**Background**

A public authority that runs hospitals, stations and exhibition halls cleans its hard floors at night, and finds too few people for it. It is tendering for an autonomous walk-behind floor scrubber: a battery machine that sweeps, scrubs and dries by itself, and that a cleaner can also push by hand.

**Goals**

- Clean 1,000 m²/h with a tenth of overlap, in one pass, at no more than 1.2 m/s.
- Run for 2 h on one charge.
- Carry 22 L of clean water, and take back all that it spreads.
- Find its way in halls 80 m across.
- Let cleaning staff change brushes, blades and battery without tools.

**Constraints**

- Volume: 1,000 a year. It is a middle-priced product.
- It passes doors 700 mm wide and turns on the spot in a 1.2 m corridor.
- People must see over it: at most 1.1 m high when it drives.
- At most 120 kg without water, for tail lifts.
- It drives up, and parks on, ramps of 8 % with full tanks.
- Its handle takes 200 N.
- The sites' chargers serve 25.6 V packs. Rated power is 626 W.
- Water is filled by hand, or at a docking station through a G 3/4 coupling.
- Wet floors, detergent, grit; IP23.
- IEC 63327. An emergency stop halts every drive, while the computer keeps its log.
- The maker builds cleaning machines. It has sheet-metal, machining, welding, coating and assembly shops, and suppliers of castings, forgings, extrusions, plastics, rubber, wire parts, printed parts and electronics.

**Design reasoning**

**What the corridor and the area rate settle**

I start with the working width. At 1 m/s, a 300 mm scrub path with a tenth of overlap gives 0.3 × 3,600 × 0.9 = 972 m²/h, which is too little. I take 366 mm, which gives 1,186 m²/h.

The machine has to sweep as well. A disc brush would need a separate sweeper ahead of it. A cylindrical brush throws grit into a tray, so I choose a roller 84 mm across with a debris tray in front of it. Two 160 mm side brushes feed it from the edges.

To turn on the spot I use two driven wheels and a front caster. The farthest point from the middle of the axle is a side brush: its axis is 437 mm away and its radius is 80, so the machine sweeps a circle of 1.03 m. With the axle at the very rear, 170 mm further back, the circle grows to 1.34 m and the corridor is lost. So the roller lies 135 mm ahead of the axle and the squeegee's middle about 150 mm behind it. The squeegee is 590 mm wide. It wipes up the tyre tracks, which end 224 mm from the centre line, and passes a 700 mm door.

**Wheels, ramp and brakes**

With 22 kg of water the machine weighs 127 kg. An 8 % ramp pulls with 127 × 9.81 × 0.08 = 100 N, or 7.5 N m at 75 mm wheel radius. Rolling adds perhaps 2 N m. Two hub motors of 6 N m each cover that without gearboxes or chains in the wet. Each has a spring-applied brake of 5 N m, so the pair holds 10 N m against 7.5.

The hollow axles carry the motor leads. They are clamped in milled aluminium blocks under a 5 mm base plate.

**Pressing a brush on an uneven floor**

An actuator could press the roller down. But at 10 mm/s it moves 2 mm while a 200 mm hollow passes at 1 m/s. I let the deck's own weight press instead. The deck hangs on four parallel links, 60 mm between pivots, and the actuator's rod floats upward. It only lifts: about 80 N against its 400 N. Its 33 mm stroke covers 24 to the floor, 3 of bristle bend and 6 for wear and hollows. A steel bar of 125 × 40 × 25 mm adds 1 kg and brings the brush load to 8 kg.

With a friction of 0.4, the roller needs 78 N × 0.4 × 0.042 m = 1.3 N m. A 200 W motor at 3,000 rpm, geared 14 to 35 teeth by belt, gives 1.5 N m at 1,200 rpm. In line with the roller, the 95 mm motor would stand far outside the side cover, so it sits above and ahead of the roller. Each side brush has a 15 W gearmotor with 0.5 N m, or 6 N at the bristle tips.

The squeegee has the same kind of lift, with a 35 mm stroke. A yoke lets it rock by 2 degrees each way, about 10 mm at the blade ends. Two steel weights keep the blades down.

The deck is stainless 304, laser-cut, folded and welded, because it lives in detergent. The links are 304 too, on polymer bushes.

**Two tanks in one column**

Tanks side by side would widen the body or lengthen it. I stack them over the axle, so the water's weight stays on the driven wheels. The price is that the water ends up higher than it began.

The clean tank holds 338 × 303 × 219 mm up to its overflow, about 22 L after its rounded corners and beads. The recovery tank takes an estimated 23 L before its full switch trips.

The blower pulls 80 mbar, which puts nearly 700 N on a wall of about 300 × 290 mm. Flat polyethylene would dish, so this tank has 5 mm walls and ribs 14 mm deep. Its inlet lies at 690 mm, below the full level of 724, so a steel pipe carries the water up into the neck before letting it go.

Both tanks are rotation-moulded HDPE, which suits large hollow shapes at 1,000 a year. The small detergent bottle is blow-moulded.

**Frame and skin**

The frame is S235 plate, 3 to 6 mm thick with an 8 mm lug at the nose roller. Tabs and slots locate its main plates for welding, and it is powder-coated.

For the skin I compare thermoformed sheets with injection moulding. Formed sheets need every boss glued on, and the side panels alone take 31 screws. I mould the covers in PC-ABS, about 3 mm thick, and accept the tooling bill. Shrinkage that varies by 0.2 % shifts screws 555 mm apart by up to 0.6 mm each way from the middle. M4 screws in 5.3 mm holes allow 0.65. Warmth adds 0.16 per 10 K, so the outer holes must become slots.

**Seeing, stopping and wiring**

A planar lidar with 25 m of range can't see a wall from the middle of an 80 m hall. A 3D lidar of 100 m in the head does that. Two planar lidars at opposite corners watch the surroundings from the gap between base and body. Depth cameras and range sensors cover what lies close.

The stop button opens a contactor's coil circuit. The drives lose power, the brakes close, and the computer stays on its own supply.

The harness runs from the boards in the dry front bay, through rubber-edged slots in shelf and floor, down into the neck. Leads and hoses to the lifts have slack.

**The handle**

200 N at 115 mm from the pivot is 23 N m. Each side has a 5 mm hardened stop pin at 14 mm radius. It carries 820 N, or 42 MPa in shear; if one side takes everything, it is 84 MPa. Between the stops, disc springs of 600 N hold the handle's own weight by friction; a firm push forward swings it on to its upper stop.

**Building and servicing it**

The chassis is welded first, then gets actuators and caster. The deck is built and its belt tensioned on the bench, then hung on its links. Squeegee, wheels and the base's side covers follow, then tanks, pumps, boards and battery. Surround, console, head, lid and handle close the body, and hoses and side brushes come last.

In service, a knob and a latch free the roller's end plate. A socket screw under each side brush would ask for a key, so a knurled M3 thumb screw, 12 mm across, holds it and comes out in ten turns. Its head stays 2.5 mm higher than the deck's skids. Two levers release the squeegee, and two knobs open it for its blades. The battery slides out behind a door and a bar, each held by two knobs.

**Check against the brief**

- Area rate: met, 1,186 m²/h at 1 m/s. Sweeping and drying in one pass: to be tested.
- Door and corridor: met, 590 mm and 1.03 m.
- Height: met, 910 mm, and 964 as the handle swings through its top.
- Pushing by hand: about 27 N of rolling once the brakes are released; to be tested.
- Mass: met, 105 kg dry.
- Clean water: about 22 L by hand, to be tested; missed at the dock, where the float switch ends the filling between 17 and 21 L. The switch must give way to a sensor that trips just below the overflow's rim. As the rim itself stands at about 22 L, the tank may have to grow taller, and lift the one above. Taking it all back: 23 L against 22, to be tested.
- Run time: 1,024 Wh over 2 h allows a mean of 512 W. I estimate 340 to 450 W; to be tested. At a steady 626 W, the rated power, it would last only 1.6 h; if the mean proves to be above 512 W, the battery must grow.
- Rated power: roller, blower, side brushes, pumps and valve take 502 W, and electronics and lights about 64. Of 626 W that leaves 60 W, a push of 60 N at 1 m/s on the level. Rolling takes 27 N and the roller's drag 31, so with the squeegee's drag it falls short: blower or roller must run below its rating. To be tested.
- Ramp: parking is met by torque, 10 N m against 7.5, or 8.8 with both tanks full. Driving then takes about 11 of the rated 12 with rolling, so the motors' heat on a long ramp must be worked out. One brake alone doesn't hold. So before each run, on level floor, each hub motor pushes against its own closed brake with 4.4 N m, half of the 8.8, and the controller doesn't let the machine set off if one slips. On a ramp the push would add to the slope's pull.
- Handle load: met in stop pins and tube, where 200 N at mid-span gives 36 MPa, or about 70 at the screw holes, against 210 for 304; the 3 mm top deck under the handle's posts is to be tested.
- 80 m halls: the 3D lidar's 100 m covers them; finding the way through its tinted cap is to be tested.
- Changes without tools: met for roller, side brushes, blades and battery.
- Docking coupling and 25.6 V pack: met.
- Emergency stop: it cuts the power of every drive and brakes the wheels, but roller, side brushes and blower run down unbraked; to be tested. Down an 8 % ramp with both tanks full, 10 + 2 − 8.8 = 3.2 N m stops 150 kg from 1 m/s only after 1.8 m: the brakes must grow, or the ramp speed drop. The computer stays on.
- IP23 and IEC 63327: to be tested.
- Price: not costed. The many moulds are the risk.

There are other weak spots. The caster wheel is only 60 mm across, so a 5 mm strip asks for a push of two thirds of its load; whether the drives' 480 N at peak suffice must be worked out. Along a wall, a strip of about 110 mm is swept and wiped but not scrubbed; the buyer must say whether that will do. The belt's case is open at the top and needs a lid. The squeegee must lift before the machine reverses.

For the buyer: the fuller filling at the dock isn't yet in the model that follows. It holds up the release, because you asked for it.

design.py (build123d, millimetres) builds the pieces and their assembly, and ends with product, the parts list, where each made piece names the folder of its shop programs. Its other words: bodies: what moves as one, the first standing still; joins: how the copies of a body hold; joints: a tree, each at 0 in the pose drawn; after: joints that move first; holds_by: the pair that keeps a setting, or hand, or load; stops: copies that meet at the end of a range; loops: pins that close a linkage; couples: gears, screws, belts and cables; rolls: how it runs on the floor; springs: their two ends; cables: drawn only; order: each copy with the way it comes from, and how far; show: about six seconds of the product at work; comes_out: pulls right out; along: threaded on before the wire is fixed; slings: cloth or cord fast to two bodies; carries: the load of its use; yearly: how many are made in a year; spec: the ratings, loads, sizes and flows of such a product; drives: what moves each axis. Part 1 of 5:

FILE: design.py
"""Autonomous scrubber-dryer. The nose points to -y, the robot's left to +x, and y = 0 is the drive axle."""
import math
from functools import cache

from build123d import *


CUT, KEEP = Mode.SUBTRACT, Mode.INTERSECT
BOTH = (1, -1)  # left, right
X, Y, Z = (1, 0, 0), (0, 1, 0), (0, 0, 1)
LEFT, RIGHT, FRONT, REAR, TOP, BOTTOM = X, (-1, 0, 0), (0, -1, 0), Y, Z, (0, 0, -1)

# Mouldings
wall, front_frame_wall = 3, 3.6
draft, shut_off = 1.5, 4  # the lean of a moulded face, and of an edge along which cavity and core shut on each other
inside_r = 1.5  # where two walls meet; the outside of the corner has one wall more
gap = 0.6  # a cover stands back so far from its seam with the next
groove_depth, head_seam_x = 0.7, 78  # a seam within one moulding is a groove
M3_clear, M4_clear, M5_clear, M6_clear, M8_clear = 3.4, 4.5, 5.5, 6.6, 9
panel_clear, panel_bore = 5.3, 9  # hole and counterbore of an M4 screw in a long cover, whose shrinkage varies by 0.2 %
tapping_d, tapping_pilot, tapping_clear = 3.5, 2.7, 3.9
tiny_d, tiny_pilot, tiny_clear = 2.2, 1.7, 2.4
boss_d = 10
sleeve_t, squeeze = 2, 0.4  # a rubber sleeve or grommet fills a gap of sleeve_t, and is so much thicker when free
clinch = {4: (5.4, 7.9, 2), 5: (6.4, 8.7, 2), 6: (8.7, 11, 4)}  # self-clinching nuts: hole, body and height

# Body: a die with flat faces between convex bevels
half_w, front_y, rear_y, bottom_z, top_z = 208, -415, 196, 184, 802
bevel_r, bevel_reach = 126, 103
corner_r, corner_reach, round_corner_r = 67, 60, 129  # the lower corners
flat_r = math.sqrt(bevel_r**2 - bevel_reach**2) + 1  # corner of a face's opening
margin = bevel_reach - flat_r
flat_x, flat_front, flat_rear = half_w - margin, front_y + margin, rear_y - margin
flat_low, flat_high = bottom_z + margin, top_z - margin
seam_y, door_z, door_back_y, sill_end_y = -156, 409, -310, 91
rear_seam_right_z, rear_seam_left_z = 427, 310
front_panel_z, door_panel_z = 419, 396
panel_seat = 2  # screw heads lie this deep in a panel
lug_depth, margin_t = 4.5, 2.4
front_screws = [(s * 165, z) for s in BOTH for z in (689, 438)]
door_screws = [(s * x, z) for s in BOTH for x, z in ((165, 382), (90, 233))]
side_front_screws = [(-169, 757), (-347, 738), (-191, 687), (-366, 574), (-181, 532), (-327, 457), (-308, 375), (-191, 307), (-180, 263)]
side_rear_screws = [(-138, 757), (66, 757), (144, 620), (144, 388)]
left_rear_screws = side_rear_screws + [(-85, 295), (58, 295)]
right_rear_screws = side_rear_screws + [(-140, 539), (-141, 242), (54, 248)]
rear_panel_x0, rear_panel_x1, rear_panel_z0, rear_panel_z1 = -90, 138, 232, 690
rear_screws = [(x, z) for x in (rear_panel_x0 + 11, rear_panel_x1 - 11) for z in (292, 447, 655)]
sill_screws = [(y, 203) for y in (56, -162, -282)]
sill_sensors = [(-241, 202), (0, 202)]
charge_port, socket_d = (-82, 202), 14
door_knob = (-352, 281)
ear_corners = [(flat_front, 350), (-356, 346), (door_back_y, flat_low)]
ear_pocket, ear_gate = 11, (-379, 348)  # the gate lies on the ear's free top edge
bezel_w, bezel_z0, bezel_z1, bezel_r = 132, 506, 677, 0.9
camera_high_z, camera_low_z, bezel_sensor_z = 649, 550, 525
upper_window, lower_window = (96, 26), (82, 17)
window_t, light_w, light_z = 2, 19, 745
grille_at, grille_l, grille_w = (-235, 636), 112, 74
oval_l, oval_w, oval_screw = 30, 17, 20  # face of a range sensor, and the holes in its ears
sensor_nose = 3  # from a sensor's flange, which seats on the back of its cover, to its face
fill_bay, detergent_bay, bay_z, bay_floor_x = (-136, 14), (24, 100), (423, 591), 131
bay_screws, funnel_spout, detergent_at = [(-105, 524), (-17, 524)], (147, -61), (158, 62)
peg_x, peg_d, peg_h = 14, 10, 5  # the detergent tank's peg stands in a hole in its bay's floor, and is lifted out of it
hose_d, hose_bore = 34, 26
drain_x, drain_down_y, drain_up_y, drain_low_z, drain_out_z, drain_cuff_z, drain_top_z = 205, -103, 13, 277, 447, 617, 820
drain_floor_x, drain_hole = 183.5, 46
drain_clip, cuff_clip = (57, 353), (drain_up_y, 725)
drain_field = (38, 75, 465, 500)
hood_screws = [(drain_down_y + s * 37, 420) for s in BOTH]
suction_x, suction_y, suction_in_z = -137, 187, 690
suction_clips = [(suction_x + 37, z) for z in (555, 255)]
fill_port = (-38, 333)
pod_x, pod_screws = 243, [(97, 778), (178, 655)]
pod_corners = [(62, 801, 4), (150, 801, 62), (197, 735, 62), (197, 631, 4), (134, 638, 12), (83, 772, 30)]
tail_y, tail_z = 126, 721

# Console, head, tank collar and lid
console_x, console_front_y, console_rear_y, console_z, console_slope = 170, -286, -96, 904, 15
console_seats = {-240: 874, -113: 849}
console_screws = [(s * 126, y) for s in BOTH for y in console_seats]  # beside the screen
screen_w, screen_h, screen_at = 228, 150, 100  # at: along the slope from the front edge
stop_x, stop_at, panel_hole = -138, 142, 22.25  # IEC 60947-5-1 panel hole
key_at, console_side_sensor, console_front_sensor = (-220, 834), (-162, 822), (130, 823)
head_z, beak_y, beak_z, shoulder_y, head_r = 899, -460, 824, -372, 1.2
lidar_y, turret_r, cap_z, cap_top_z = -392, 59, 885, 910
cap_screws = [(s * 51, 0) for s in BOTH]  # the cap's plate comes off for the lidar
head_screws, head_sensor_z, head_sensor_y = [(s * 52, 835) for s in BOTH], 853, -458
collar_x, collar_front_y, collar_rear_y, collar_z = 168, -93, 190, 848
collar_screws = [(s * 130, y) for s in BOTH for y in (-62, 55)]
neck_x, neck_y0, neck_y1, neck_play = 112, -80, 80, 4  # mouth of the recovery tank
lid_z, lid_rear_y, lid_pivot, lid_swing = 876, 96, (116, 861), 115
# The latch holds the lid's left side down on its gasket, and a pot magnet the right side
lid_pocket, lid_pocket_z, lid_latch, lid_latch_swing = (138, -62, 5), 862, (148, -28.5, 868.5), 12
lid_latch_screws = [(lid_latch[0] + 10, lid_latch[1] + s * 23.5) for s in BOTH]
magnet_at, magnet_d, magnet_h, magnet_spacer_l, keeper_t = collar_screws[2], 20, 6, 12, 2
collar_seat_z = collar_z - 9
keeper_z = collar_seat_z + magnet_spacer_l + magnet_h
rail_screws = [(152, -128), (152, -20)]

# Handle
handle_pivot, handle_bar, handle_angle, handle_x = (74, 826), (172, 887), 42, 207
grip_d, core_d, handle_bend_r, sleeve_d = 46, 22, 33, 40
arm_x0, arm_x1, arm_h, arm_screw_y = 188, 225, 38, 150
post_d, journal_d, handle_swing = 36, 20, 70
tube_wall, core_hole, arm_thread, post_thread, disc_spring_h = 2, 4.2, 16, 18, 1.25

# Base covers
base_low_z, base_top_z, base_draft, base_seam_x = 45, 144, 5, 137
nose_y, nose_x, flank_x, base_rear_y = -447, 254, 224, 106
neck_corners = [(92, -332, 12), (146, -290, 25), (146, 60, 25), (112, 92, 12)]
neck_pad = [(-146, -95, 2.5), (-152, -97, 4.5), (-152, -186, 4.5), (-146, -188, 2.5)]
deck_window_y = -83
strip_corners = [(116, 70, 8), (123, 103, 3), (229, 103, 2), (233, 30)]
nose_sensor, nose_eye, nose_eye_d = (186, 87), (145, 85), 28
strip_bosses = [(s * 70, 57) for s in BOTH] + [(s * 160, 58) for s in BOTH]
cover_screws = [(196, -409), (190, -203), (160, -100)]
nose_screws = [(s * 125, -415) for s in BOTH]
tail_screws = [(s * 132, 82) for s in BOTH]
eye_x, eye_z, cock_at = 90, 157, (10, 164)

# Steel frame
base_t, floor_t, frame_t, sheet_t = 5, 4, 4, 3
base_z = base_top_z - wall - base_t
floor_z = 190
frame_x, frame_top_z = 180, 786
frame_in_x = frame_x - frame_t
front_plate_y, bulkhead_y, rear_plate_y = -394, -160, 163
tank_pad = 2
tank_rear_y = rear_plate_y - frame_t - tank_pad
shelf_z = 400
hinge_x, hinge_t = 162, 6  # outer face and thickness of the hinge plates
nose_plate_y = -421
tab_play = 0.2  # the welded plates find their places by tabs and slots
frame_tabs, neck_tabs = [(-300, -260), (20, 60)], [(-70, -40), (40, 70)]
bulkhead_tabs, rear_plate_tabs, shelf_tabs = [(300, 330), (650, 680)], [(270, 300), (560, 590)], [(-360, -330), (-240, -210)]
bracket_tab, lug_tab, link_lug_tab = (-30, 0), (-7, 7), (-22, -8)  # about each piece's pivot

# Running gear
wheel_d, wheel_x0, wheel_w = 150, 178, 46
axle_z = wheel_d / 2
brake_d, brake_l = 72, 22  # under the wheel guard
brush_x, brush_y, brush_d = 213, -382, 160
guard_roller, guard_d, guard_h = (251, 112), 52, 36
nose_roller = (-421, 28)
nose_lug_t = 8  # the lug takes the knock of a threshold
axle_d, axle_flats, axle_block_x, axle_block_w, axle_bolt_y = 16, 13, 155, 35, 19
caster_y, caster_d, caster_trail, caster_h = -345, 60, 16, 90
caster_screws = [(sx * 24, caster_y + sy * 30) for sx in BOTH for sy in BOTH]
lidars = [(-143, -345), (147, 114)]
brush_face_z, brush_web, brush_web_z, brush_screws = 69, 27, 98, [(-276, 87), (-295, 87)]  # the side brushes ride on the deck

# Lifts: parallel links and a screw actuator each, drawn raised
lift, link_l, link_pitch, link_t, lug_t = 27, 60, 35, 4, 6
press = 3  # bristles and blades bend so far under the weight of deck and squeegee, which follow the floor on the actuators' floating rods
link_reach = math.sqrt(link_l**2 - (lift / 2) ** 2)
pivot_d, bush_d = 8, 10
actuator_low_z, actuator_high_z = 52, 176
lifts = {  # x of the lugs, y and z of the lower fixed pivot, x and y of the actuator
    "deck": (120, -335, 55, 33, -283),  # the actuator pulls close to the plane of the deck's centre of mass
    "squeegee": (60, 3, 55, -20, 55),
}

# Brush deck
deck_front_y, deck_rear_y, deck_low_z, deck_top_z, deck_t = -262, -88, 36, 111, 2
cheek_left_x, cheek_right_x, cheek_t = 196, -200, 4
roller_y, roller_z, roller_d, roller_l, scrub_w = -135, 66, 84, 381.5, 366
deck_drop = roller_z - roller_d / 2  # a new roller touches the floor
strokes = {"deck": deck_drop + press + 6, "squeegee": lift + press + 5}  # the last is left for wear and for hollows in the floor
roller_x1, dog_float, hub_float = 187.5, 1, 2  # the roller is free along its axis by the two floats
tray_y0, tray_y1, tray_z0, tray_z1, tray_roof_z = -257, -184, 41, 68, 73
motor_at, motor_d, belt_x, belt_w = (-221, 106), 57, 210, 9
belt_pitch, motor_teeth, roller_teeth = 5, 14, 35  # HTD 5M
housing_screws = [(roller_y + 23 * math.cos(math.radians(a)), roller_z + 23 * math.sin(math.radians(a))) for a in (90, 210, 330)]
belt_guard_w, belt_guard_screws = 25, [(-177, 44), (-100, 80)]
motor_screws = [(motor_at[0] + sy * 15, motor_at[1] + sz * 15) for sy in BOTH for sz in BOTH]
plate_knob, latch_z, latch_swing, latch_screws = (-223, 79), 121, 90, [(roller_y + s * 8, 116.5) for s in BOTH]
plate_pins, pin_d = [(plate_knob[0] + s * 17, 84) for s in BOTH], 5  # under the knob
skid_t, skid_z, flap_t, belt_cover_t = 2, 33, 2, 4
skid_screws = [(-96, 46), (-254, 46)]
flap_screws = [(x, 52) for x in (-150, -50, 50, 150)]
deck_weight, deck_weight_y, stud_x, stud_d, stud_l = (125, 40, 25), -208, 45, 5, 35  # it brings the brush load to 8 kg
deck_studs = [(s * stud_x, deck_weight_y) for s in BOTH]
spray_d, jet_d, spray_x = 8, 1.5, 165
spray_at = (-160, deck_top_z + spray_d / 2)
spray_holes = [-150 + 50 * k for k in range(7)]

# Squeegee: two arcs, as (y of the centre, radius of the retainer's face)
squeegee_w, blade_t, blade_top_z = 590, 3, 59
rear_arc, front_arc = (-499, 667), (-1000, 1134)
carrier_x, carrier_low_z, carrier_z, carrier_pad_z, retainer_x = 268, 40, 62, 68, 236
blade_tabs, tab_w, tab_h = range(-210, 211, 70), 12, 3  # the blades hook on these
port_y, elbow_z = 151, 132
squeegee_knobs = [(s * 136, 140) for s in BOTH]
weight_screws = [(s * x, 148) for s in BOTH for x in (38, 70)]
weight_z, weight_h = 85, 20
skirt_notches = (-240, 0, 240)
# The yoke rocks on the lift plate, so that the blades lie on a floor that leans; the hanger plugs into it, and two levers hook its pins
lift_plate_y, yoke_washer_t, yoke_t, yoke_x, hanger_x = 76, 1.8, 4, 131, 110
yoke_y = lift_plate_y + lug_t + yoke_washer_t
rock_z, rock_r, rock_angle, rock_swing = 75, 48, 30, 2  # the two outer screws stand above the pivot, so that the yoke cannot pitch
yoke_pivots = [(0, rock_z)] + [(s * rock_r * math.cos(math.radians(rock_angle)), rock_z + rock_r * math.sin(math.radians(rock_angle))) for s in BOTH]
tongue_z0, tongue_z1, tongue_l, tongue_tip_z = 82, 104, 47, 92
tongue_play = 1  # on each side of a tongue, for the scatter of the hanger's bends
return_x, return_y = hanger_x - yoke_t, 47  # the tongues' tips bear in the ears' forked return flanges, which keep the blades level against the floor's drag
lever_at, lever_w, lever_swing, hook_reach, hook_pin_d = (67, 96), 9.6, 7, 40, 8
lever_x = yoke_x + 5
hook_pin = (lever_at[0] + hook_reach, lever_at[1])
spring_wire, spring_d, spring_coils, spring_free, spring_l, spring_z = 1, 8, 6, 21, 15, 69
spring_y = yoke_y + yoke_t / 2

# Tanks, battery and electrics
tank_wall, tank_r, tank_x, bead_r, bead_depth, mouth_rim, mouth_r = 4, 10, 173, 25, 5, 12, 12
clean_front_y, tank_split_z, recovery_x1, recovery_front_y, recovery_top_z, mouth_z = -154, 418, 121, -150, 746, 865
recovery_wall, rib_w, rib_r, rib_ys, rib_zs = 5, 40, 14, (-30, 60), (525, 602)  # ribs 14 deep stiffen the recovery tank against the vacuum
gutter_x, ledge_x = -85, 126  # the ribs of its floor end at the gutter
floor_fall, shim_t, shim_w, shim_l, shim_ys = 2, 4, 20, 250, (-130, 137)  # the floor falls to the drain; the shims lie along both tanks' front and rear walls, and are chosen so that the neck ends at mouth_z
fall = Plane((0, drain_down_y, drain_out_z - hose_bore / 2 - recovery_wall), x_dir=(1, 0, 0), z_dir=Vector(0, 0, 1).rotate(Axis.X, floor_fall))
spigot_x, drain_cuff_d = -143, 38
cuff_d, port_sleeve_l, port_depth = 32, 22, 16  # hose and blower plug into a rubber sleeve in a rigid socket, which a nut clamps in the tank's wall
port_d, port_flange_d, port_nut_h, port_gasket_t, port_l = 42, 52, 5, 2, 22
inlet_legs, inlet_bend_r, inlet_wall, inlet_rise = (79, 125), 48, 1.5, 33
overflow_at, overflow_d, overflow_z = (80, -60), 16, 417  # the standpipe vents the clean tank, and spills under the robot
full_switch = (147, 134)  # it ends a refill at the dock
tank_screws = [(x, z) for z in (380, 640) for x in (-60, 70)]
tank_outlet, blower_at = (40, -100), (0, 703)
level_switches = [(-88, 222), (-95, 724)]
battery_x, battery_y0, battery_y1, battery_h = 130, -378, -213, 185
guide_h, strap_w, strap_t, strap_x = 76, 30, 4, 149  # the battery slides in between two guides; the strap lies in a groove in its front, under two knobs
strap_z, strap_gap = floor_z + floor_t + guide_h / 2, 1
strap_knobs = [(s * strap_x, strap_z) for s in BOTH]
guide_y = battery_y0 + strap_t + strap_gap
battery_socket, plug_l, plug_h, plug_depth = (-84, 348), 44, 32, 20
plug_pins, plug_pin_d = [(s * 8, 0) for s in BOTH], 6
board_at, board_w, board_h, board_gap = (-80, 470), 160, 100, 10
board_holes = [(sx * (board_w / 2 - 5), sy * (board_h / 2 - 5)) for sx in BOTH for sy in BOTH]
board_channels = ("right brush", "left brush", "dosing pump", "water pump", "water valve", "lights", "contactor")
board_plugs = {name: (-54 + 18 * k, -38) for k, name in enumerate(board_channels)} | {"supply": (-48, 38), "drives on": (-16, 38), "stop loop": (14, 38), "link": (44, 38)}
units = {  # on the bulkhead or the shelf: place, and length, width and height of the case
    "wheel driver": ((100, 470), (110, 80, 30)),
    "cleaning driver": ((-110, 580), (80, 60, 28)),
    "safety controller": ((95, 580), (110, 70, 26)),
    "water pump": ((101, 350), (100, 44, 46)),
    "dosing pump": ((-125, 345), (56, 44, 44)),
    "water valve": ((132, 275), (44, 30, 40)),
    "strainer": ((70, 255), (44, 56, 44)),
    "computer": ((0, -315), (140, 110, 45)),
    "contactor": ((-130, -262), (48, 44, 56)),
    "fuse holder": ((-128, -345), (60, 50, 34)),
    "converter": ((132, -330), (50, 70, 26)),
}
hose_ports = {"water pump": [(-31, -1), (31, -1)], "dosing pump": [(-12, -1), (12, -1)], "water valve": [(0, 1), (0, -1)], "strainer": [(0, -1), (0, 1)]}  # inlet and outlet: place and side
shelf_units = ("computer", "contactor", "fuse holder", "converter")
blower_screws = [(blower_at[0] + s * 66, blower_at[1]) for s in BOTH]
deck_screws = [(y, 769) for y in (-260, -90, 70)]
front_plate_screws = [(-376, z) for z in (470, 620, 720)]
camera_screws = [(s * 54, z) for z in (camera_high_z, camera_low_z) for s in BOTH]
speaker_screws = [(grille_at[0] + s * 44, grille_at[1]) for s in BOTH]
bracket_screws = [(s * 40, -268) for s in BOTH]
lidar_screws = [(s * 41, lidar_y) for s in BOTH]
cliff_screws = [(s * 29, -420) for s in BOTH]
head_bracket_z, head_flange_y = 826, -435.5


def unit_screws(name):
    (u, v), (length, _, _) = units[name]
    return [(u + s * (length / 2 + 7), v) for s in BOTH]


# ---------------------------------------------------------------- sketch helpers
def side(x):
    """The plane at x, with coordinates (y, z); it faces +x."""
    return Plane.YZ.offset(x)


def front(y):
    """The plane at y, with coordinates (x, z); it faces -y."""
    return Plane.XZ.offset(-y)


def level(z):
    return Plane.XY.offset(z)


def outline(plane, corners, inset=0):
    """A polygon of corners (u, v) or (u, v, radius), moved inward by inset."""
    if sum(a[0] * b[1] - a[1] * b[0] for a, b in zip(corners, corners[1:] + corners[:1])) < 0:
        corners = corners[::-1]
    spots, ends, edges = [Vector(*c[:2]) for c in corners], [], []
    for k, corner in enumerate(corners):
        come, go = (spots[k] - spots[k - 1]).normalized(), (spots[(k + 1) % len(spots)] - spots[k]).normalized()
        turn = math.atan2(come.cross(go).Z, come.dot(go))
        inward = Vector(-come.Y - go.Y, come.X + go.X).normalized()
        tip = spots[k] + inward * (inset / math.cos(turn / 2))
        r = max(corner[2] - inset * math.copysign(1, turn), 0.5) if corner[2:] and corner[2] else 0
        run = r * abs(math.tan(turn / 2))
        ends.append((tip - come * run, tip + inward * math.copysign(r / math.cos(turn / 2) - r, turn), tip + go * run))
    for before, (start, middle, end) in zip(ends[-1:] + ends, ends):
        if (start - before[2]).length > 1e-6:
            edges.append(Edge.make_line(plane.from_local_coords(before[2]), plane.from_local_coords(start)))
        if (end - start).length > 1e-6:
            edges.append(Edge.make_three_point_arc(*(plane.from_local_coords(p) for p in (start, middle, end))))
    return Face(Wire(edges))


def oblong(plane, u0, u1, v0, v1, r=0, inset=0):
    return outline(plane, [(u0, v0, r), (u1, v0, r), (u1, v1, r), (u0, v1, r)], inset)


def slot(plane, at, length, width, inset=0):
    """A round-ended slot along u; if width is the greater, along v."""
    return oblong(plane, at[0] - length / 2, at[0] + length / 2, at[1] - width / 2, at[1] + width / 2, min(length, width) / 2, inset)


def disc(plane, at, d):
    return Face(Wire.make_circle(d / 2, plane.shift_origin(plane.from_local_coords(at))))


def discs(plane, spots, d, back=False):
    return [-disc(plane, at, d) if back else disc(plane, at, d) for at in spots]


def core_pins(plane, spots, d, length, back=False):
    """Long moulded holes, d across at the plane and wider beyond it."""
    way = -plane.z_dir if back else plane.z_dir
    return [Solid.make_cone(d / 2, d / 2 + length * math.tan(math.radians(0.6)), length, Plane(plane.from_local_coords(at), z_dir=way)) for at in spots]


def drilled(holes):
    """Holes through one wall, each as mouth, direction and diameter."""
    return [Solid.make_cylinder(d / 2, 11, Plane(Vector(at) - Vector(way), z_dir=way)) for at, way, d in holes]


def mirrored(corners):
    """A half outline and its mirror image about u = 0."""
    return corners + [(-c[0], *c[1:]) for c in corners[::-1] if c[0]]


def lathe(corners):
    """A section (radius, z) to revolve about z."""
    return outline(Plane.XZ, corners)


def block(x0, x1, y0, y1, z0, z1):
    return Solid.make_box(abs(x1 - x0), abs(y1 - y0), abs(z1 - z0), Plane((min(x0, x1), min(y0, y1), min(z0, z1))))


def folded(plane, path, t, r=None):
    """The section of a sheet t thick, folded with inner radius r; path is one face of it, and the metal lies to its left."""
    r, near, far, spots = r or t, [], [], [Vector(*p) for p in path]
    for k, p in enumerate(spots):
        come = (p - spots[k - 1] if k else spots[1] - p).normalized()
        go = (spots[k + 1] - p).normalized() if k < len(spots) - 1 else come
        turn = math.atan2(come.cross(go).Z, come.dot(go))
        q = p + Vector(-come.Y - go.Y, come.X + go.X).normalized() * (t / math.cos(turn / 2))
        bent = abs(turn) > 1e-6
        near.append((p.X, p.Y, bent * (r + t * (turn > 0))))
        far.append((q.X, q.Y, bent * (r + t * (turn < 0))))
    return outline(plane, near + far[::-1])


def sharp_edges(part):
    """Those along which two faces meet at an angle."""
    normals = {}
    for face in part.faces():
        for edge in face.edges():
            normals.setdefault(edge, []).append(face.normal_at(edge.position_at(0.5)))
    return [edge for edge, pair in normals.items() if pair[0].dot(pair[-1]) < 0.95]


def inside_corners(part):
    """The edges along which two faces meet in a hollow angle."""
    faces, found = {}, []
    for face in part.faces():
        for edge in face.edges():
            faces.setdefault(edge, []).append(face)
    for edge, pair in faces.items():
        at = edge.position_at(0.5)
        across = pair[0].normal_at(at) - pair[-1].normal_at(at)
        if across.length > 0.05 and part.is_inside(at + across.normalized() * 0.05):
            found.append(edge)
    return found


def roots(part, plane):
    """The edges at which something stands on, or sinks into, the face that lies on the plane."""
    return [edge for face in part.faces().filter_by(plane) if abs(plane.to_local_coords(face.center()).Z) < 1e-3 for wire in face.inner_wires() for edge in wire.edges()]


def opposite(part):
    """The piece for the other side."""
    with BuildPart() as other:
        mirror(part, Plane.YZ)
    return other.part


# ---------------------------------------------------------------- body surround
@cache
def die(t=0):
    """The body's outer form, t inside its skin."""
    more = 2 * (bevel_r - bevel_reach)
    size = [2 * (half_w - t), rear_y - front_y - 2 * t, top_z - bottom_z - 2 * t]
    with BuildPart() as form:
        with Locations((0, (front_y + rear_y) / 2, (bottom_z + top_z) / 2)):
            Box(*(s + more for s in size))
            fillet(form.edges(), bevel_r - t)
            Box(*size, mode=KEEP)
        fillet(form.faces().sort_by(Axis.Z)[-1].edges() + form.faces().sort_by(Axis.Y)[-1].edges(), 15 - t)
    return form.part


@cache
def skirt(rear, t=0):
    """The front or the rear end of the body, drafted along y; one lower corner is round, and the one over the planar lidar is full."""
    more = 2 * (corner_r - corner_reach - t)
    start, end = (sill_end_y, rear_y - t) if rear else (door_back_y, front_y + t)
    mouth = (oblong(front(start), -half_w, half_w, bottom_z, top_z, 0, t) & oblong(front(start), -half_w, half_w, bottom_z, top_z, corner_reach, t + 0.1 + corner_reach - corner_r)).face()
    with BuildPart() as form:
        with Locations((0, (front_y + rear_y) / 2, (bottom_z + top_z) / 2)):
            Box(2 * half_w + more, rear_y - front_y + more, top_z - bottom_z + more)
        fillet(form.edges(), corner_r - t)
        extrude(-mouth if rear else mouth, abs(end - start), taper=0.8, mode=KEEP)
        if rear:
            fillet(form.faces().sort_by(Axis.Y)[-1].edges(), 15 - t)
        s = -1 if rear else 1
        x, y, z = s * (half_w - bevel_reach), (rear_y if rear else front_y) + s * bevel_reach, bottom_z + bevel_reach
        ball = Solid.make_sphere(round_corner_r - t, Plane((x, y, z), x_dir=(-s, 0, 0), z_dir=(0, 0, 1)))
        add(block(x, s * 300, y, y - s * 200, 0, z) - ball, mode=CUT)
    return form.part


@cache
def openings():
    """Where the side panels and the floor stand in the surround."""
    run = 10
    lean = run / 2 * math.tan(math.radians(shut_off))
    with BuildPart() as room:
        extrude(oblong(side(-300), flat_front, flat_rear, flat_low, flat_high, flat_r), 600)
        extrude(oblong(level(100), -flat_x, flat_x, flat_front, flat_rear, flat_r), 150)
        for y, s in ((door_back_y, -1), (sill_end_y, 1)):  # the rounded corners meet the sills with a lean
            extrude(outline(side(-300), [(y, flat_low - lean), (y + s * run, flat_low + lean), (y, flat_low + run)]), 600)
            extrude(outline(level(100), mirrored([(flat_x + lean, y), (flat_x - lean, y + s * run)])), 150)
    return room.part


def pod_seats():
    with BuildPart() as room:
        extrude(outline(side(frame_x - gap), pod_corners, -gap), 100)
        mirror(about=Plane.YZ)
    return room.part


def front_opening(plane, z0, z1, inset=0):
    low, high = (flat_r if z0 == flat_low else 9), (flat_r if z1 == flat_high else 9)
    return outline(plane, mirrored([(flat_x, z0, low), (flat_x, z1, high)]), inset)


def front_frame_trim():
    with BuildPart() as trim:
        add(openings())
        add(block(-300, 300, -500, 300, 100, door_z + gap))
        add(block(-300, 300, seam_y - gap, 300, 100, 900))
        extrude(outline(level(top_z - 12), mirrored([(132, console_front_y - 8, 15), (148, 0)])), 100)  # under the console and head
        extrude(outline(level(top_z - 12), mirrored([(19, -342, 12), (23, -270)])), 100)
    return trim.part


gate_pad_z = 700


@cache
def make_front_frame():
    lug_y = front_y + lug_depth
    with BuildPart() as frame:
        add(die())
        extrude(oblong(side(half_w - 3), flat_front - 2.6, flat_front + 1, gate_pad_z - 7, gate_pad_z + 7), 2.3)  # land for the gate
        add(die(front_frame_wall), mode=CUT)
        add(front_frame_trim(), mode=CUT)
        grooves = [outline(level(flat_high - 5), [(s * head_seam_x + u, y) for u, y in mirrored([(0.3, -362), (1, front_y - 1)])]) for s in BOTH]
        add([Solid.extrude(groove, (0, 0, 50)) - die(groove_depth) for groove in grooves], mode=CUT)
        extrude(-front_opening(front(front_y - 1), front_panel_z, flat_high, -0.3), 12, taper=2 * shut_off, mode=CUT)
        extrude([-slot(front(lug_y), (x + math.copysign(4, x), z), 27, 16) for x, z in front_screws], wall)
        extrude(discs(front(lug_y + wall), front_screws, boss_d + 3.5, back=True), front_plate_y - lug_y - wall, taper=shut_off + 1)
        extrude(discs(front(lug_y), front_screws, panel_clear - 0.3, back=True), 20, taper=-shut_off - 0.6, mode=CUT)  # the frame leans in its mould
    return frame.part


def door_trim():
    with BuildPart() as trim:
        add(openings())
        add(block(-300, 300, -500, 300, door_z - gap, 900))
        add(block(-300, 300, door_back_y - 2, 300, 100, 900))
    return trim.part


@cache
def make_battery_door():
    lug_y = front_y + lug_depth
    with BuildPart() as door:
        add(skirt(False))
        add(skirt(False, wall), mode=CUT)
        add(door_trim(), mode=CUT)
        extrude(-front_opening(front(front_y - 1), flat_low, door_panel_z, -0.3), 12, taper=3, mode=CUT)
        lugs = [slot(front(front_y), (x + math.copysign(4, x), z), 27, 16) if z > 300 else slot(front(front_y), (x, z - 8), 16, 31) for x, z in door_screws]
        add([Solid.extrude(lug, (0, lug_depth + wall, 0)) & skirt(False, 1) for lug in lugs])
        extrude(-front_opening(front(front_y - 1), flat_low, door_panel_z, -0.3), 1 + lug_depth, taper=3, mode=CUT)
        extrude(discs(front(lug_y + wall), door_screws, 8, back=True), 8, taper=draft)
        add(core_pins(front(front_y + 2), door_screws, tapping_pilot - 0.15, 20, back=True), mode=CUT)
    return door.part


pocket_wall = 2.5


def side_pockets(outlines, floor_x, taper, face_x, t):
    """All that lies outside a side's skin at face_x and the pockets in it, whose walls are taken t behind their skin."""
    with BuildPart() as room:
        extrude([-outline(side(half_w + 1), corners, -t) for corners in outlines], half_w + 1 - floor_x + t, taper=taper)
        fillet(room.edges().group_by(Axis.X)[0], inside_r + t)
        add(block(face_x, 300, -500, 300, 100, 900))
        fillet(roots(room.part, side(face_x)), inside_r + pocket_wall - t)
    return room.part


ear_t = 3.5


def ear_dish(t=0):
    """The pocket of a door knob."""
    corners = [(flat_front + 6, 338, 7), (-359, 338, 7), (-320, 226, 7), (flat_front + 6, 250, 30)]
    return side_pockets([corners], half_w - ear_pocket, 8, half_w - ear_t * t / pocket_wall, t)


@cache
def make_door_ear_left():
    with BuildPart() as ear:
        add(ear_dish(pocket_wall))
        add(ear_dish(), mode=CUT)
        extrude(oblong(side(frame_x), flat_front, flat_rear, flat_low, flat_high, flat_r), 40, mode=KEEP)
        extrude(outline(side(frame_x), [(-420, ear_gate[1]), (ear_gate[0] + 4, ear_gate[1]), *ear_corners[1:], (door_back_y, 200), (-420, 200)]), 40, mode=KEEP)
        extrude(-disc(side(half_w - ear_pocket - 2), door_knob, 12), half_w - ear_pocket - 2 - frame_x, taper=draft)
        add(core_pins(side(half_w), [door_knob], M6_clear - 0.2, 30, back=True), mode=CUT)
    return ear.part


def make_door_ear_right():
    return opposite(make_door_ear_left())


@cache
def sill_form(t, right):
    with BuildPart() as form:
        add(die(t))
        extrude([slot(side(170), at, 53, 25, t) for at in sill_sensors], half_w - 170.5 - t, taper=draft)
        if right:
            extrude(slot(side(170), charge_port, 40, 25, t), 36 - t, taper=draft)
        extrude(discs(side(half_w), sill_screws, 11 + 2 * t, back=True), half_w - frame_x - 12 + t, taper=draft, mode=CUT)
    return form.part


def sill_trim():
    with BuildPart() as trim:
        add(block(-300, 300, -500, 300, 100, 900))
        extrude(outline(level(100), [(flat_x + 3, door_back_y), (half_w + 2, door_back_y - gap), (half_w + 2, sill_end_y), (flat_x + 3, sill_end_y - gap)]), flat_low - 100, mode=CUT)
    return trim.part


def sill(right):
    with BuildPart() as part:
        add(sill_form(0, right))
        add(sill_trim(), mode=CUT)
        add(sill_form(wall - 0.5, right), mode=CUT)
        extrude(discs(side(frame_x + 10), sill_screws, boss_d, back=True), 10, taper=draft)
        add(core_pins(side(frame_x + 13), sill_screws, panel_clear - 0.3, 15, back=True), mode=CUT)
        extrude([slot(side(195), at, oval_l, oval_w) for at in sill_sensors], 20, mode=CUT)
        if right:
            extrude(disc(side(190), charge_port, socket_d + 0.2), 20, mode=CUT)
    return part.part


def make_sill_left():
    return sill(False)


def make_sill_right():
    return opposite(sill(True))


def rail_trim(right):
    with BuildPart() as trim:
        add(block(-300, 300, -500, 300, 100, 900))
        extrude(-oblong(level(top_z + 1), 140, 300, seam_y + gap, tail_y - gap), top_z + 0.8 - flat_high, taper=1, mode=CUT)
        notches = [oblong(level(flat_high), 100, hinge_x + 3, 30, 300), oblong(level(flat_high), frame_x - gap - 0.6, 300, 59.4, 200)]
        extrude(notches + [oblong(level(flat_high), drain_floor_x - 2, 300, drain_up_y - 33, drain_up_y + 33, 14)] * right, 40, taper=1)
    return trim.part


def top_rail(right):
    with BuildPart() as rail:
        add(die())
        add(rail_trim(right), mode=CUT)
        add(die(wall), mode=CUT)
        extrude(discs(level(top_z - wall), rail_screws, boss_d, back=True), top_z - wall - frame_top_z, taper=draft)
        add(core_pins(level(top_z + 1), rail_screws, M4_clear, 20, back=True), mode=CUT)
    return rail.part


def make_top_rail_left():
    return top_rail(False)


def make_top_rail_right():
    return opposite(top_rail(True))


@cache
def rear_form(t=0):
    """The body with the groove of the suction hose."""
    floor = suction_y - hose_d / 2 - 1
    groove = mirrored([(21, floor, 10), (22.6, rear_y, inside_r + wall), (32, rear_y), (32, 220)])
    with BuildPart() as form:
        add(skirt(True, t))
        extrude(outline(level(100), [(suction_x + x, *rest) for x, *rest in groove], -t), 700, mode=CUT)
    return form.part


def rear_opening(plane, inset=0):
    return outline(plane, [(rear_panel_x0, rear_panel_z0, 45), (rear_panel_x1, rear_panel_z0, 45), (rear_panel_x1, rear_panel_z1, 20), (rear_panel_x0, rear_panel_z1, 20)], inset)


def rear_window():
    return Solid.extrude_taper(rear_opening(front(rear_y + 1), -0.2), (0, -1 - lug_depth, 0), 2)


def rear_trim(upper):
    seam = [(-300, rear_seam_right_z), (0, rear_seam_right_z), (0, rear_seam_left_z), (300, rear_seam_left_z)]
    with BuildPart() as trim:
        add(block(-300, 300, -500, 300, 100, 900))
        extrude(outline(front(300), seam + [(x, tail_z + gap if upper else 100) for x in (300, -300)], gap), 300 - sill_end_y - 2 * gap, mode=CUT)
        add(openings())
        if upper:
            add(pod_seats())
    return trim.part


def rear_frame(upper):
    screws = [(x, z) for x, z in rear_screws if (z > 400) == upper]
    lug_y = rear_y - lug_depth
    with BuildPart() as frame:
        add(rear_form())
        add(rear_form(wall), mode=CUT)
        add(rear_trim(upper), mode=CUT)
        extrude([oblong(front(rear_y - 1), x - math.copysign(8, x), x + math.copysign(13.5, x), z - 8, z + 8, 2) for x, z in screws], lug_depth + wall - 1, taper=1)
        add(rear_window(), mode=CUT)
        extrude(discs(front(lug_y - wall), screws, boss_d + 1), lug_y - wall - rear_plate_y, taper=draft)
        add(core_pins(front(lug_y + 1), screws, panel_clear - 0.3, 32), mode=CUT)
        extrude(discs(front(rear_y - 2), [suction_clips[not upper]], 8), 9, taper=draft)
        extrude(discs(front(rear_y + 1), [suction_clips[not upper]], tapping_pilot), 15, mode=CUT)
        if upper:
            extrude(disc(front(rear_y - 20), (suction_x, suction_in_z), hose_d + 4), 15, mode=CUT)
        else:
            add(block(-gap, gap, flat_rear - 20, 300, 100, rear_panel_z0) - rear_form(groove_depth), mode=CUT)
    return frame.part


def make_rear_frame_upper():
    return rear_frame(True)


def make_rear_frame_lower():
    return rear_frame(False)


# ---------------------------------------------------------------- panels
def panel_plate(back, field):
    """A panel from its back face, with a raised field inside the margin."""
    with BuildPart() as plate:
        extrude(back, margin_t)
        extrude(field, 1, taper=60)
    return plate.part


def front_light(plane, inset=0):
    outer, inner = 150, 150 - light_w
    return outline(plane, mirrored([(outer, light_z, 46), (outer, 625, 6), (inner, 625, 6), (inner, light_z - light_w, 46 - light_w)]), inset)


def side_light(plane, inset=0):
    y, z = -353, light_z - 4
    return outline(plane, [(-205, z, 6), (y, z, 44), (y, 600, 6), (y + light_w, 600, 6), (y + light_w, z - light_w, 44 - light_w), (-205, z - light_w, 6)], inset)


def bezel_outline(plane, inset=0):
    return oblong(plane, -bezel_w / 2, bezel_w / 2, bezel_z0, bezel_z1, 16, inset)


def front_sheet(z0, z1, screws, hole):
    low, high = (flat_r if z0 == flat_low else 30), (flat_r if z1 == flat_high else 30)
    oblong_field = outline(front(front_y + wall - margin_t), mirrored([(flat_x, z0, low), (flat_x, z1, high)]), 19 if z1 == flat_high else 7)
    with BuildPart() as panel:
        add(panel_plate(front_opening(front(front_y + wall), z0, z1, 0.8), oblong_field))
        extrude(discs(front(front_y + wall), screws, 12, back=True), lug_depth - wall)
        extrude(discs(front(front_y + panel_seat), screws, panel_bore), 5, mode=CUT)
        extrude(discs(front(front_y + 10), screws, hole), 20, mode=CUT)
    return panel.part


def make_front_panel():
    with BuildPart() as panel:
        add(front_sheet(front_panel_z, flat_high, front_screws, panel_clear))
        extrude([front_light(front(front_y + 5), -0.2), bezel_outline(front(front_y + 5))], 10, mode=CUT)
    return panel.part


def make_door_panel():
    return front_sheet(flat_low, door_panel_z, door_screws, tapping_clear)


def make_front_light_guide():
    with BuildPart() as guide:
        extrude(front_light(front(front_y + wall)), margin_t + 1, taper=draft)
        extrude(-front_light(front(front_y + wall), -3), 1.5)
    return guide.part


@cache
def make_side_light_guide_left():
    with BuildPart() as guide:
        extrude(side_light(side(half_w - wall)), margin_t + 1, taper=draft)
        extrude(-side_light(side(half_w - wall), -3), 1.5)
    return guide.part


def make_side_light_guide_right():
    return opposite(make_side_light_guide_left())


@cache
def bezel_form(t=0):
    face_y = front_y + 1.5 + t
    with BuildPart() as form:
        extrude(-bezel_outline(front(face_y), 0.3 + t), 30)
        fillet(form.edges().group_by(Axis.Y)[0], bezel_r)
        extrude(outline(front(face_y), mirrored([(54, 509, 8), (51, 570, 16)]), t), 11, taper=18)
        fillet(form.edges().group_by(Axis.Y)[0], bezel_r + 2.5 - t)
        fillet(inside_corners(form.part), bezel_r)
    return form.part


def make_bezel():
    with BuildPart() as bezel:
        add(bezel_form())
        extrude(-bezel_outline(front(front_y + wall), -6), 2.5)
        add(block(-100, 100, front_y + wall + 2.5, 0, 400, 800), mode=CUT)
        fillet(roots(bezel.part, front(front_y + wall)), 0.5)
        add(bezel_form(2.5), mode=CUT)
        extrude(-slot(front(front_y + 1.5), (0, camera_high_z), *upper_window, -4), 0.8, taper=30, mode=CUT)
        extrude([slot(front(-400), (0, camera_high_z), *upper_window), slot(front(-400), (0, camera_low_z), *lower_window), slot(front(-400), (0, bezel_sensor_z), oval_l, oval_w)], 40, mode=CUT)
    return bezel.part


def camera_window(length, width):
    with BuildPart() as window:
        extrude(slot(Plane.XY, (0, 0), length + 6, width + 6), window_t)
    return window.part


def make_upper_window():
    return camera_window(*upper_window)


def make_lower_window():
    return camera_window(*lower_window)


field_x = half_w - wall + margin_t + 1


def side_sheet(corners, field, screws, pockets=None):
    with BuildPart() as panel:
        add(panel_plate(outline(side(half_w - wall), corners, gap), outline(side(half_w - wall + margin_t), [(u, v, max(r, 12)) for u, v, r in field], 7)))
        if pockets:
            add(pockets(pocket_wall) & Solid.extrude(outline(side(half_w - 2), corners, gap), (-100, 0, 0)))
            add(pockets(), mode=CUT)
        extrude(discs(side(half_w - wall), screws, boss_d + 2, back=True), half_w - wall - frame_x, taper=draft)
        extrude(discs(side(half_w - panel_seat), screws, panel_bore), 5, mode=CUT)
        add(core_pins(side(half_w), screws, panel_clear, 30, back=True), mode=CUT)
    return panel.part


@cache
def make_side_panel_left():
    corners = [(seam_y, flat_low, 3), (seam_y, flat_high, 3), (flat_front, flat_high, flat_r), (*ear_corners[0], 3), (*ear_corners[1], 4), (*ear_corners[2], 3)]
    field = [(seam_y, flat_low, 0), (seam_y, flat_high, 0), (flat_front, flat_high, flat_r), (flat_front, 470, 200), (-300, flat_low, 30)]
    with BuildPart() as panel:
        add(side_sheet(corners, field, side_front_screws))
        extrude([side_light(side(half_w - 5), -0.2), slot(side(half_w - 5), grille_at, grille_l, grille_w)], 10, mode=CUT)
    return panel.part


def make_side_panel_right():
    return opposite(make_side_panel_left())


@cache
def grille_form(t=0):
    """About its own middle; z = 0 is the back of the side panel."""
    with BuildPart() as form:
        extrude(slot(level(-2), (0, 0), grille_l, grille_w, 0.2 + t), 11 - t, taper=4)
        fillet(form.edges().group_by(Axis.Z)[-1], 4 - t)
    return form.part


def make_grille():
    with BuildPart() as sound_slots:
        for inset in (9, 14, 19):
            extrude(slot(level(3), (0, 0), grille_l, grille_w, inset), 10)
            extrude(slot(level(3), (0, 0), grille_l, grille_w, inset + 2.8), 10, mode=CUT)
        Box(grille_l, 2, 40, mode=CUT)
        Box(2, grille_w, 40, mode=CUT)
    with BuildPart() as grille:
        add(grille_form())
        extrude(slot(level(-2), (0, 0), grille_l, grille_w, -4), 2)
        add(grille_form(2), mode=CUT)
        add(sound_slots.part, mode=CUT)
    return grille.part


rear_side_corners = [(seam_y, flat_low, 3), (flat_rear, flat_low, flat_r), (flat_rear, 633.5, 2), (132.5, 637, 8), (82, flat_high, 2), (seam_y, flat_high, 3)]
rear_side_field = [(seam_y, flat_low, 0), (flat_rear, flat_low, flat_r), (flat_rear, 633, 0), (132, 637, 0), (82, flat_high, 0), (seam_y, flat_high, 0)]


def bay_pockets(t=0):
    """The two bays in the left side, t behind their skin."""
    bays = [[(y0, bay_z[0], 5), (y1, bay_z[0], 5), (y1, bay_z[1], 5), (y0, bay_z[1], 5)] for y0, y1 in (fill_bay, detergent_bay)]
    return side_pockets(bays, bay_floor_x, 1, field_x - (margin_t + 1) * t / pocket_wall, t)


def bay_holes():
    """For the funnel's spout, the detergent tank's peg and the detergent line."""
    peg = (detergent_at[0] + peg_x, detergent_at[1], bay_z[0] - 2.5)
    return [((*funnel_spout, bay_z[0] - 2.5), (0, 0, 1), 25), (peg, (0, 0, 1), peg_d + 2), ((*detergent_at, bay_z[1] + 2.5), (0, 0, -1), 8)]


def make_fill_panel(holes=True):
    with BuildPart() as panel:
        add(side_sheet(rear_side_corners, rear_side_field, left_rear_screws, bay_pockets))
        extrude(discs(side(bay_floor_x - 2), bay_screws, 8, back=True), 5, taper=draft)
        extrude(discs(side(bay_floor_x - 10), bay_screws, tapping_pilot), 15, mode=CUT)
        if holes:
            add(drilled(bay_holes()), mode=CUT)
    return panel.part

def drain_pocket(t=0):
    """The J-shaped bed of the drain hose, drawn on the left side."""
    u, d, low = drain_up_y, drain_down_y, drain_low_z - 23
    corners = [(u + 34, 850), (u + 34, 612, 6), (u + 22, 606, 6), (u + 22, low, 70), (d - 30, low, 22), (d - 30, drain_out_z + 26, 22), (d + 27, drain_out_z + 26, 22), (d + 27, low + 62, 22), (u - 22, low + 62, 22), (u - 22, 606, 6), (u - 34, 612, 6), (u - 34, 850)]
    return side_pockets([corners], drain_floor_x, 4, field_x - (margin_t + 1) * t / pocket_wall, t)


def make_drain_panel():
    with BuildPart() as panel:
        add(side_sheet(rear_side_corners, rear_side_field, right_rear_screws, drain_pocket))
        extrude(discs(side(half_w - 2), hood_screws + [drain_clip], 8, back=True), 12, taper=draft)
        extrude(discs(side(frame_x + 5), hood_screws + [drain_clip], tapping_pilot), 30, mode=CUT)
        extrude(disc(side(frame_x - 5), (drain_down_y, drain_out_z), drain_hole), 15, mode=CUT)
        extrude(-oblong(side(field_x), *drain_field, 6), 0.6, taper=30, mode=CUT)
        extrude(disc(side(frame_x), cuff_clip, boss_d), 2)
        extrude(disc(side(frame_x - 5), cuff_clip, M4_clear), 15, mode=CUT)
    return opposite(panel.part)


@cache
def hood_form(t=0):
    """The hood over the drain outlet, about the outlet's height; z = 0 is the panel's face."""
    with BuildPart() as form:
        extrude(outline(level(-1), mirrored([(31, -80), (31, 24, 30)]), t), 35 - t, taper=6)
        split(bisect_by=Plane((0, -40, 34), z_dir=(0, 1, 2.2)).offset(-t), keep=Keep.BOTTOM)
        fillet([e for e in form.edges() if e.bounding_box().min.Z > 1 and e.bounding_box().max.Y > -70 and e.bounding_box().size.Y > 1], 10 - t)
    return form.part


def make_drain_hood():
    holes = [(y - drain_down_y, z - drain_out_z) for y, z in hood_screws]
    with BuildPart() as hood:
        extrude(outline(Plane.XY, [(-44, -54, 3), (44, -54, 3), (44, 28, 3), (-44, 28, 36)]), 2.5)
        add(hood_form())
        add(block(-60, 60, -54, 60, 0, 60), mode=KEEP)
        fillet(inside_corners(hood.part), inside_r)
        add(hood_form(2.5), mode=CUT)
        extrude(discs(Plane.XY, holes, tapping_clear), 3, mode=CUT)
    return hood.part


@cache
def rear_panel_form(t=0):
    x, z = fill_port
    x0, x1, z0, z1 = rear_panel_x0 + 22, rear_panel_x1 - 22, rear_panel_z0 + 22, rear_panel_z1 - 22
    pad = [(x1, 365, 8), (71, 365, 6), (71, 437, 6), (x1, 437, 8)]  # for the rating plate
    with BuildPart() as boss:
        extrude(-oblong(front(rear_y - 6 - t), x - 29, x + 29, z - 26, z + 88, 13, t), 13, taper=12)
        fillet(boss.edges().group_by(Axis.Y)[-1], inside_r + wall - t)
    with BuildPart() as form:
        extrude(rear_opening(front(rear_y - t), -20 if t else gap), 40)
        extrude(outline(front(rear_y - t), [(x0, z0, 22), (x1, z0, 22), *pad, (x1, z1, 12), (x0, z1, 12)], -t / 2), 5, taper=35, mode=CUT)
        fillet(roots(form.part, front(rear_y - t)), inside_r + wall - t)
        fillet(inside_corners(form.part), inside_r + t)
        add(boss.part)
        fillet(inside_corners(form.part), inside_r + t)
    return form.part


def make_rear_panel():
    with BuildPart() as panel:
        add(rear_panel_form())
        add(rear_panel_form(wall), mode=CUT)
        extrude(discs(front(rear_y - wall), rear_screws, 12), lug_depth - wall)
        extrude(discs(front(rear_y + 3), rear_screws, panel_bore), 3 + panel_seat, mode=CUT)
        extrude(discs(front(rear_y), rear_screws, panel_clear), 10, mode=CUT)
        extrude(oblong(front(rear_y + 20), fill_port[0] - 19, fill_port[0] + 19, fill_port[1] - 18.5, fill_port[1] + 30, 4), 20, mode=CUT)
    return panel.part


# ---------------------------------------------------------------- rear pods and tail light
pod_facet = Plane((228, 132, 722), x_dir=(0, -0.33, 1), z_dir=(0.98, -1, -0.33))
pod_camera_l, pod_camera_w, pod_edge_r = 84, 20, 3.8


@cache
def pod_form(t=0):
    with BuildPart() as form:
        extrude(outline(side(frame_x - 1), pod_corners, t), pod_x - frame_x + 1 - t, taper=draft)
        split(bisect_by=pod_facet.offset(-t), keep=Keep.BOTTOM)
        split(bisect_by=Plane((pod_x, 150, 748), z_dir=(1, 0.16, 0.3)).offset(-t), keep=Keep.BOTTOM)
        fillet([edge for edge in sharp_edges(form.part) if edge.bounding_box().max.X > frame_x], pod_edge_r - t)
        extrude(discs(side(pod_x + 1), pod_screws, 13 + 2 * t, back=True), pod_x + 1 - frame_x - 12 + t, taper=1, mode=CUT)
    return form.part


def pod_window():
    return Solid.extrude(slot(pod_facet.offset(-6), (6, 0), pod_camera_l, pod_camera_w), pod_facet.z_dir * 120)


@cache
def make_pod_left():
    with BuildPart() as pod:
        add(pod_form())
        add(pod_form(2.5), mode=CUT)
        split(bisect_by=side(frame_x))
        extrude(discs(side(frame_x + 10), pod_screws, boss_d, back=True), 10, taper=draft)
        add(core_pins(side(frame_x + 13), pod_screws, M4_clear, 15, back=True), mode=CUT)
        add(pod_window(), mode=CUT)
    return pod.part


def make_pod_right():
    return opposite(make_pod_left())


tail_plane = Plane((0, tail_y, top_z), x_dir=(1, 0, 0), z_dir=(0, top_z - tail_z - gap, rear_y - tail_y))


@cache
def tail_form(t=0):
    with BuildPart() as form:
        extrude(outline(side(-200), [(100, 690), (rear_y, 690), (rear_y, top_z, 16), (100, top_z)], t), 400)
        extrude(oblong(tail_plane.offset(-5), -frame_x + gap, frame_x - gap, -100, 200, 0, t), 70, taper=1, mode=KEEP)
    return form.part


def tail_trim():
    with BuildPart() as trim:
        extrude(outline(side(-250), [(tail_y, 850), (tail_y, top_z - 4), (rear_y - 4, tail_z), (250, tail_z), (250, 600), (0, 600), (0, 850)]), 500)
    return trim.part


def make_tail_lens():
    with BuildPart() as lens:
        add(tail_form())
        add(tail_form(wall), mode=CUT)
        add(tail_trim(), mode=CUT)
        fillet(inside_corners(lens.part), inside_r)
        extrude(oblong(level(tail_z), -8, 8, rear_y - 6, rear_y + 1), 0.8, mode=CUT)  # a pocket for the rear frame's gate, which the glue fills
    return lens.part


# ---------------------------------------------------------------- console, head, collar, lid
slope = Plane((0, console_front_y, console_z), x_dir=(1, 0, 0), z_dir=(0, math.sin(math.radians(console_slope)), math.cos(math.radians(console_slope))))


@cache
def console_form(t=0):
    y = slope.from_local_coords((0, screen_at)).Y
    with BuildPart() as tray:
        extrude(-oblong(level(console_z + 10), -screen_w / 2 + 4, screen_w / 2 - 4, y - 69, y + 69, 5, -t), 90, taper=1)
        split(bisect_by=slope.offset(-9 - t))
        for x, y in console_screws:
            extrude(-disc(level(console_z), (x, y), 13 + 2 * t), console_z - console_seats[y] + t, taper=draft)
    with BuildPart() as form:
        extrude(outline(level(top_z - 1), mirrored([(console_x, console_front_y, 14), (console_x, console_rear_y, 22)]), t), 110, taper=1)
        split(bisect_by=slope.offset(-t), keep=Keep.BOTTOM)
        fillet(form.faces().sort_by(Axis.Z)[-1].edges(), 4 - t)
        add(tray.part, mode=CUT)
    return form.part


def console_trim():
    with BuildPart() as trim:
        add(block(-300, 300, -400, 0, 700, top_z))
        extrude(outline(front(console_front_y + 12), mirrored([(68, 780), (64, 850, 8)])), 90)  # under the head
    return trim.part


def sensor_port(plane, at):
    """A range sensor's opening and its two screw holes."""
    return [slot(plane, at, oval_l, oval_w), *discs(plane, [(at[0] + s * oval_screw, at[1]) for s in BOTH], tiny_clear)]


def console_ports():
    """Openings in the left, right and front walls."""
    inner = console_x - 8
    return (
        [Solid.extrude(face, (80, 0, 0)) for face in sensor_port(side(inner), console_side_sensor)],
        [Solid.extrude(face, (-80, 0, 0)) for face in (*sensor_port(side(-inner), console_side_sensor), disc(side(-inner), key_at, panel_hole))],
        [Solid.extrude(face, (0, -80, 0)) for s in BOTH for face in sensor_port(front(console_front_y + 8), (s * console_front_sensor[0], console_front_sensor[1]))],
    )


def stop_hole():
    return [(slope.from_local_coords((stop_x, stop_at)), -slope.z_dir, panel_hole)]


def make_console(holes=True):
    with BuildPart() as console:
        add(console_form())
        add(console_form(wall), mode=CUT)
        fillet(inside_corners(console.part), inside_r)
        add(console_trim(), mode=CUT)
        extrude(discs(level(top_z + 30), console_screws, M4_clear), 60, mode=CUT)
        extrude(oblong(level(top_z + 30), -30, 30, -205, -180, 6), 60, mode=CUT)  # screen lead
        add([tool for tools in console_ports() for tool in tools] + drilled(stop_hole() * holes), mode=CUT)
    return console.part


@cache
def head_form(t=0):
    profile = [(-270, 760), (-270, head_z + 1), (shoulder_y, head_z - 1, 45), (beak_y - 2, beak_z, 5), (-390, 760)]
    plan = mirrored([(63, -480), (75, -375, 200), (104, -265)])
    with BuildPart() as boss:  # for the range sensor
        extrude(outline(front(-420), mirrored([(32, beak_z - 1 - t), (32, 872, 29)]), t), -420 - head_sensor_y - t, taper=2)
        fillet(boss.edges().group_by(Axis.Y)[0], head_r)
    with BuildPart() as turret:
        extrude(disc(level(beak_z), (0, lidar_y), 2 * (turret_r - t)), cap_top_z - beak_z)
    with BuildPart() as cap_seat:
        extrude(disc(level(cap_z - t), (0, lidar_y), 2 * (turret_r + 1 + head_r + t)), 40)
        if not t:
            fillet(cap_seat.edges().group_by(Axis.Z)[0], head_r)
    with BuildPart() as form:
        extrude(outline(side(-120), profile, t), 240)
        extrude(outline(level(750), plan, t), 160, mode=KEEP)
        fillet([e for e in form.edges() if e.bounding_box().size.X < 40 and e.bounding_box().size.Y > 0.1 and e.bounding_box().max.Z > 770 and e.length < 500 and e.bounding_box().min.Y < -280], 6 - t)
        for swelling in (turret, boss):
            add(swelling.part)
            if not t:
                fillet(inside_corners(form.part), head_r)
        add(cap_seat.part, mode=CUT)
        if t:  # the ridges round the cap's seat are the shell's inside corners
            hollow = inside_corners(form.part)
            fillet([e for e in sharp_edges(form.part) if e not in hollow and e.center().Z > cap_z - 5 and e.bounding_box().max.Y < console_front_y], head_r)
        extrude(discs(front(beak_y - 5), head_screws, 8.5 + 2 * t, back=True), 27 + t, taper=1, mode=CUT)
    return form.part


def head_trim():
    with BuildPart() as trim:
        add(die(-0.3))
        add(block(-200, 200, console_front_y - 0.3, -200, 700, 1000))
    return trim.part


def lidar_hole():
    """It leans as the head does in its mould."""
    return Solid.make_cylinder(turret_r - 7, 100, Plane((0, lidar_y, cap_z - 6), z_dir=Vector(0, 0, 1).rotate(Axis.X, -1)))


def make_head():
    with BuildPart() as head:
        add(head_form())
        add(head_form(2.5), mode=CUT)
        add(head_trim(), mode=CUT)
        add(lidar_hole(), mode=CUT)
        extrude(discs(front(-425), head_screws, M4_clear), 20, mode=CUT)
        extrude(sensor_port(front(-445), (0, head_sensor_z)), 20, mode=CUT)
        extrude(slot(front(-415), (0, 802), 50, 23), 50, mode=CUT)
    return head.part


def make_lidar_cap():
    h = cap_top_z - cap_z
    with BuildPart() as cap:
        revolve(lathe([(turret_r + 1, 0), (turret_r, h, 4), (54.3, h), (54.3, h - 2), (48, h - 2), (48, h - 4.5), (turret_r - 2.5, h - 4.5, 1), (turret_r - 1.8, 0)]), Axis.Z)
        extrude(discs(level(h - 4.5), cap_screws, 5.5, back=True), 3, taper=draft)
        extrude(discs(level(h - 8), cap_screws, tiny_pilot), 8, mode=CUT)
    return cap.part


def make_cap_plate():
    with BuildPart() as plate:
        extrude(disc(Plane.XY, (0, 0), 108), window_t)
        extrude([slot(Plane.XY, (x + math.copysign(2, x), 0), tiny_clear + 4, tiny_clear) for x, _ in cap_screws], window_t, mode=CUT)
    return plate.part


@cache
def collar_form(t=0):
    with BuildPart() as form:
        extrude(oblong(level(top_z - 1), -collar_x, collar_x, collar_front_y, collar_rear_y, 22, t), collar_z - top_z + 1 - t, taper=draft)
        split(bisect_by=Plane((0, collar_rear_y, collar_z - 24), z_dir=(0, 1, 0.8)).offset(-t), keep=Keep.BOTTOM)
        fillet([e for e in form.edges() if e.bounding_box().min.Z > top_z + 5], 4 - t)
        extrude(discs(level(collar_z + 1), collar_screws, 11 + 2 * t, back=True), 10 + t, taper=draft, mode=CUT)
    return form.part


def collar_trim():
    y, z = handle_pivot
    r, low = post_d / 2 + 0.6, 780
    foot = r + (z + r - low) * math.tan(math.radians(shut_off))
    with BuildPart() as trim:
        add(block(-300, 300, -200, 300, 700, top_z))
        extrude(outline(side(collar_x - 7), [(y - foot, low), (y + foot, low), (y + r, z + r, 18), (y - r, z + r, 18)]), 100)
        mirror(about=Plane.YZ)
    return trim.part


def make_collar():
    with BuildPart() as collar:
        add(collar_form())
        add(collar_form(wall), mode=CUT)
        fillet(inside_corners(collar.part), 1.2)
        add(collar_trim(), mode=CUT)
        extrude(oblong(level(collar_z - 10), -neck_x, neck_x, neck_y0, neck_y1, 22, -neck_play), 20, mode=CUT)
        extrude(discs(level(collar_z - 15), collar_screws, M4_clear), 20, mode=CUT)
        extrude([oblong(level(collar_z - 6), s * (hinge_x - hinge_t - 1), s * (hinge_x + 1), lid_pivot[0] - 13, lid_pivot[0] + 13) for s in BOTH], 20, mode=CUT)
        extrude(oblong(level(collar_z - 6), lid_latch[0] + 1.7, lid_latch[0] + 13, lid_latch[1] - 9, lid_latch[1] + 9, 1), 20, mode=CUT)  # the latch hooks under its inner edge
    return collar.part


@cache
def lid_form(t=0):
    with BuildPart() as pocket:
        extrude(-oblong(level(lid_z + 1), lid_pocket[0], 200, *lid_pocket[1:], 10, -t), lid_z + 1 - lid_pocket_z + t, taper=10)
        fillet(pocket.edges().group_by(Axis.Z)[0], 1 + t)
    with BuildPart() as form:
        extrude(oblong(level(collar_z), -collar_x + 1, collar_x - 1, collar_front_y + 1, lid_rear_y, 20, t), lid_z - collar_z - t, taper=draft)
        add(pocket.part, mode=CUT)
        fillet([edge for edge in sharp_edges(form.part) if edge.center().Z > collar_z + 1], 4 - t)
    return form.part


lid_ear_x = hinge_x + 1.3
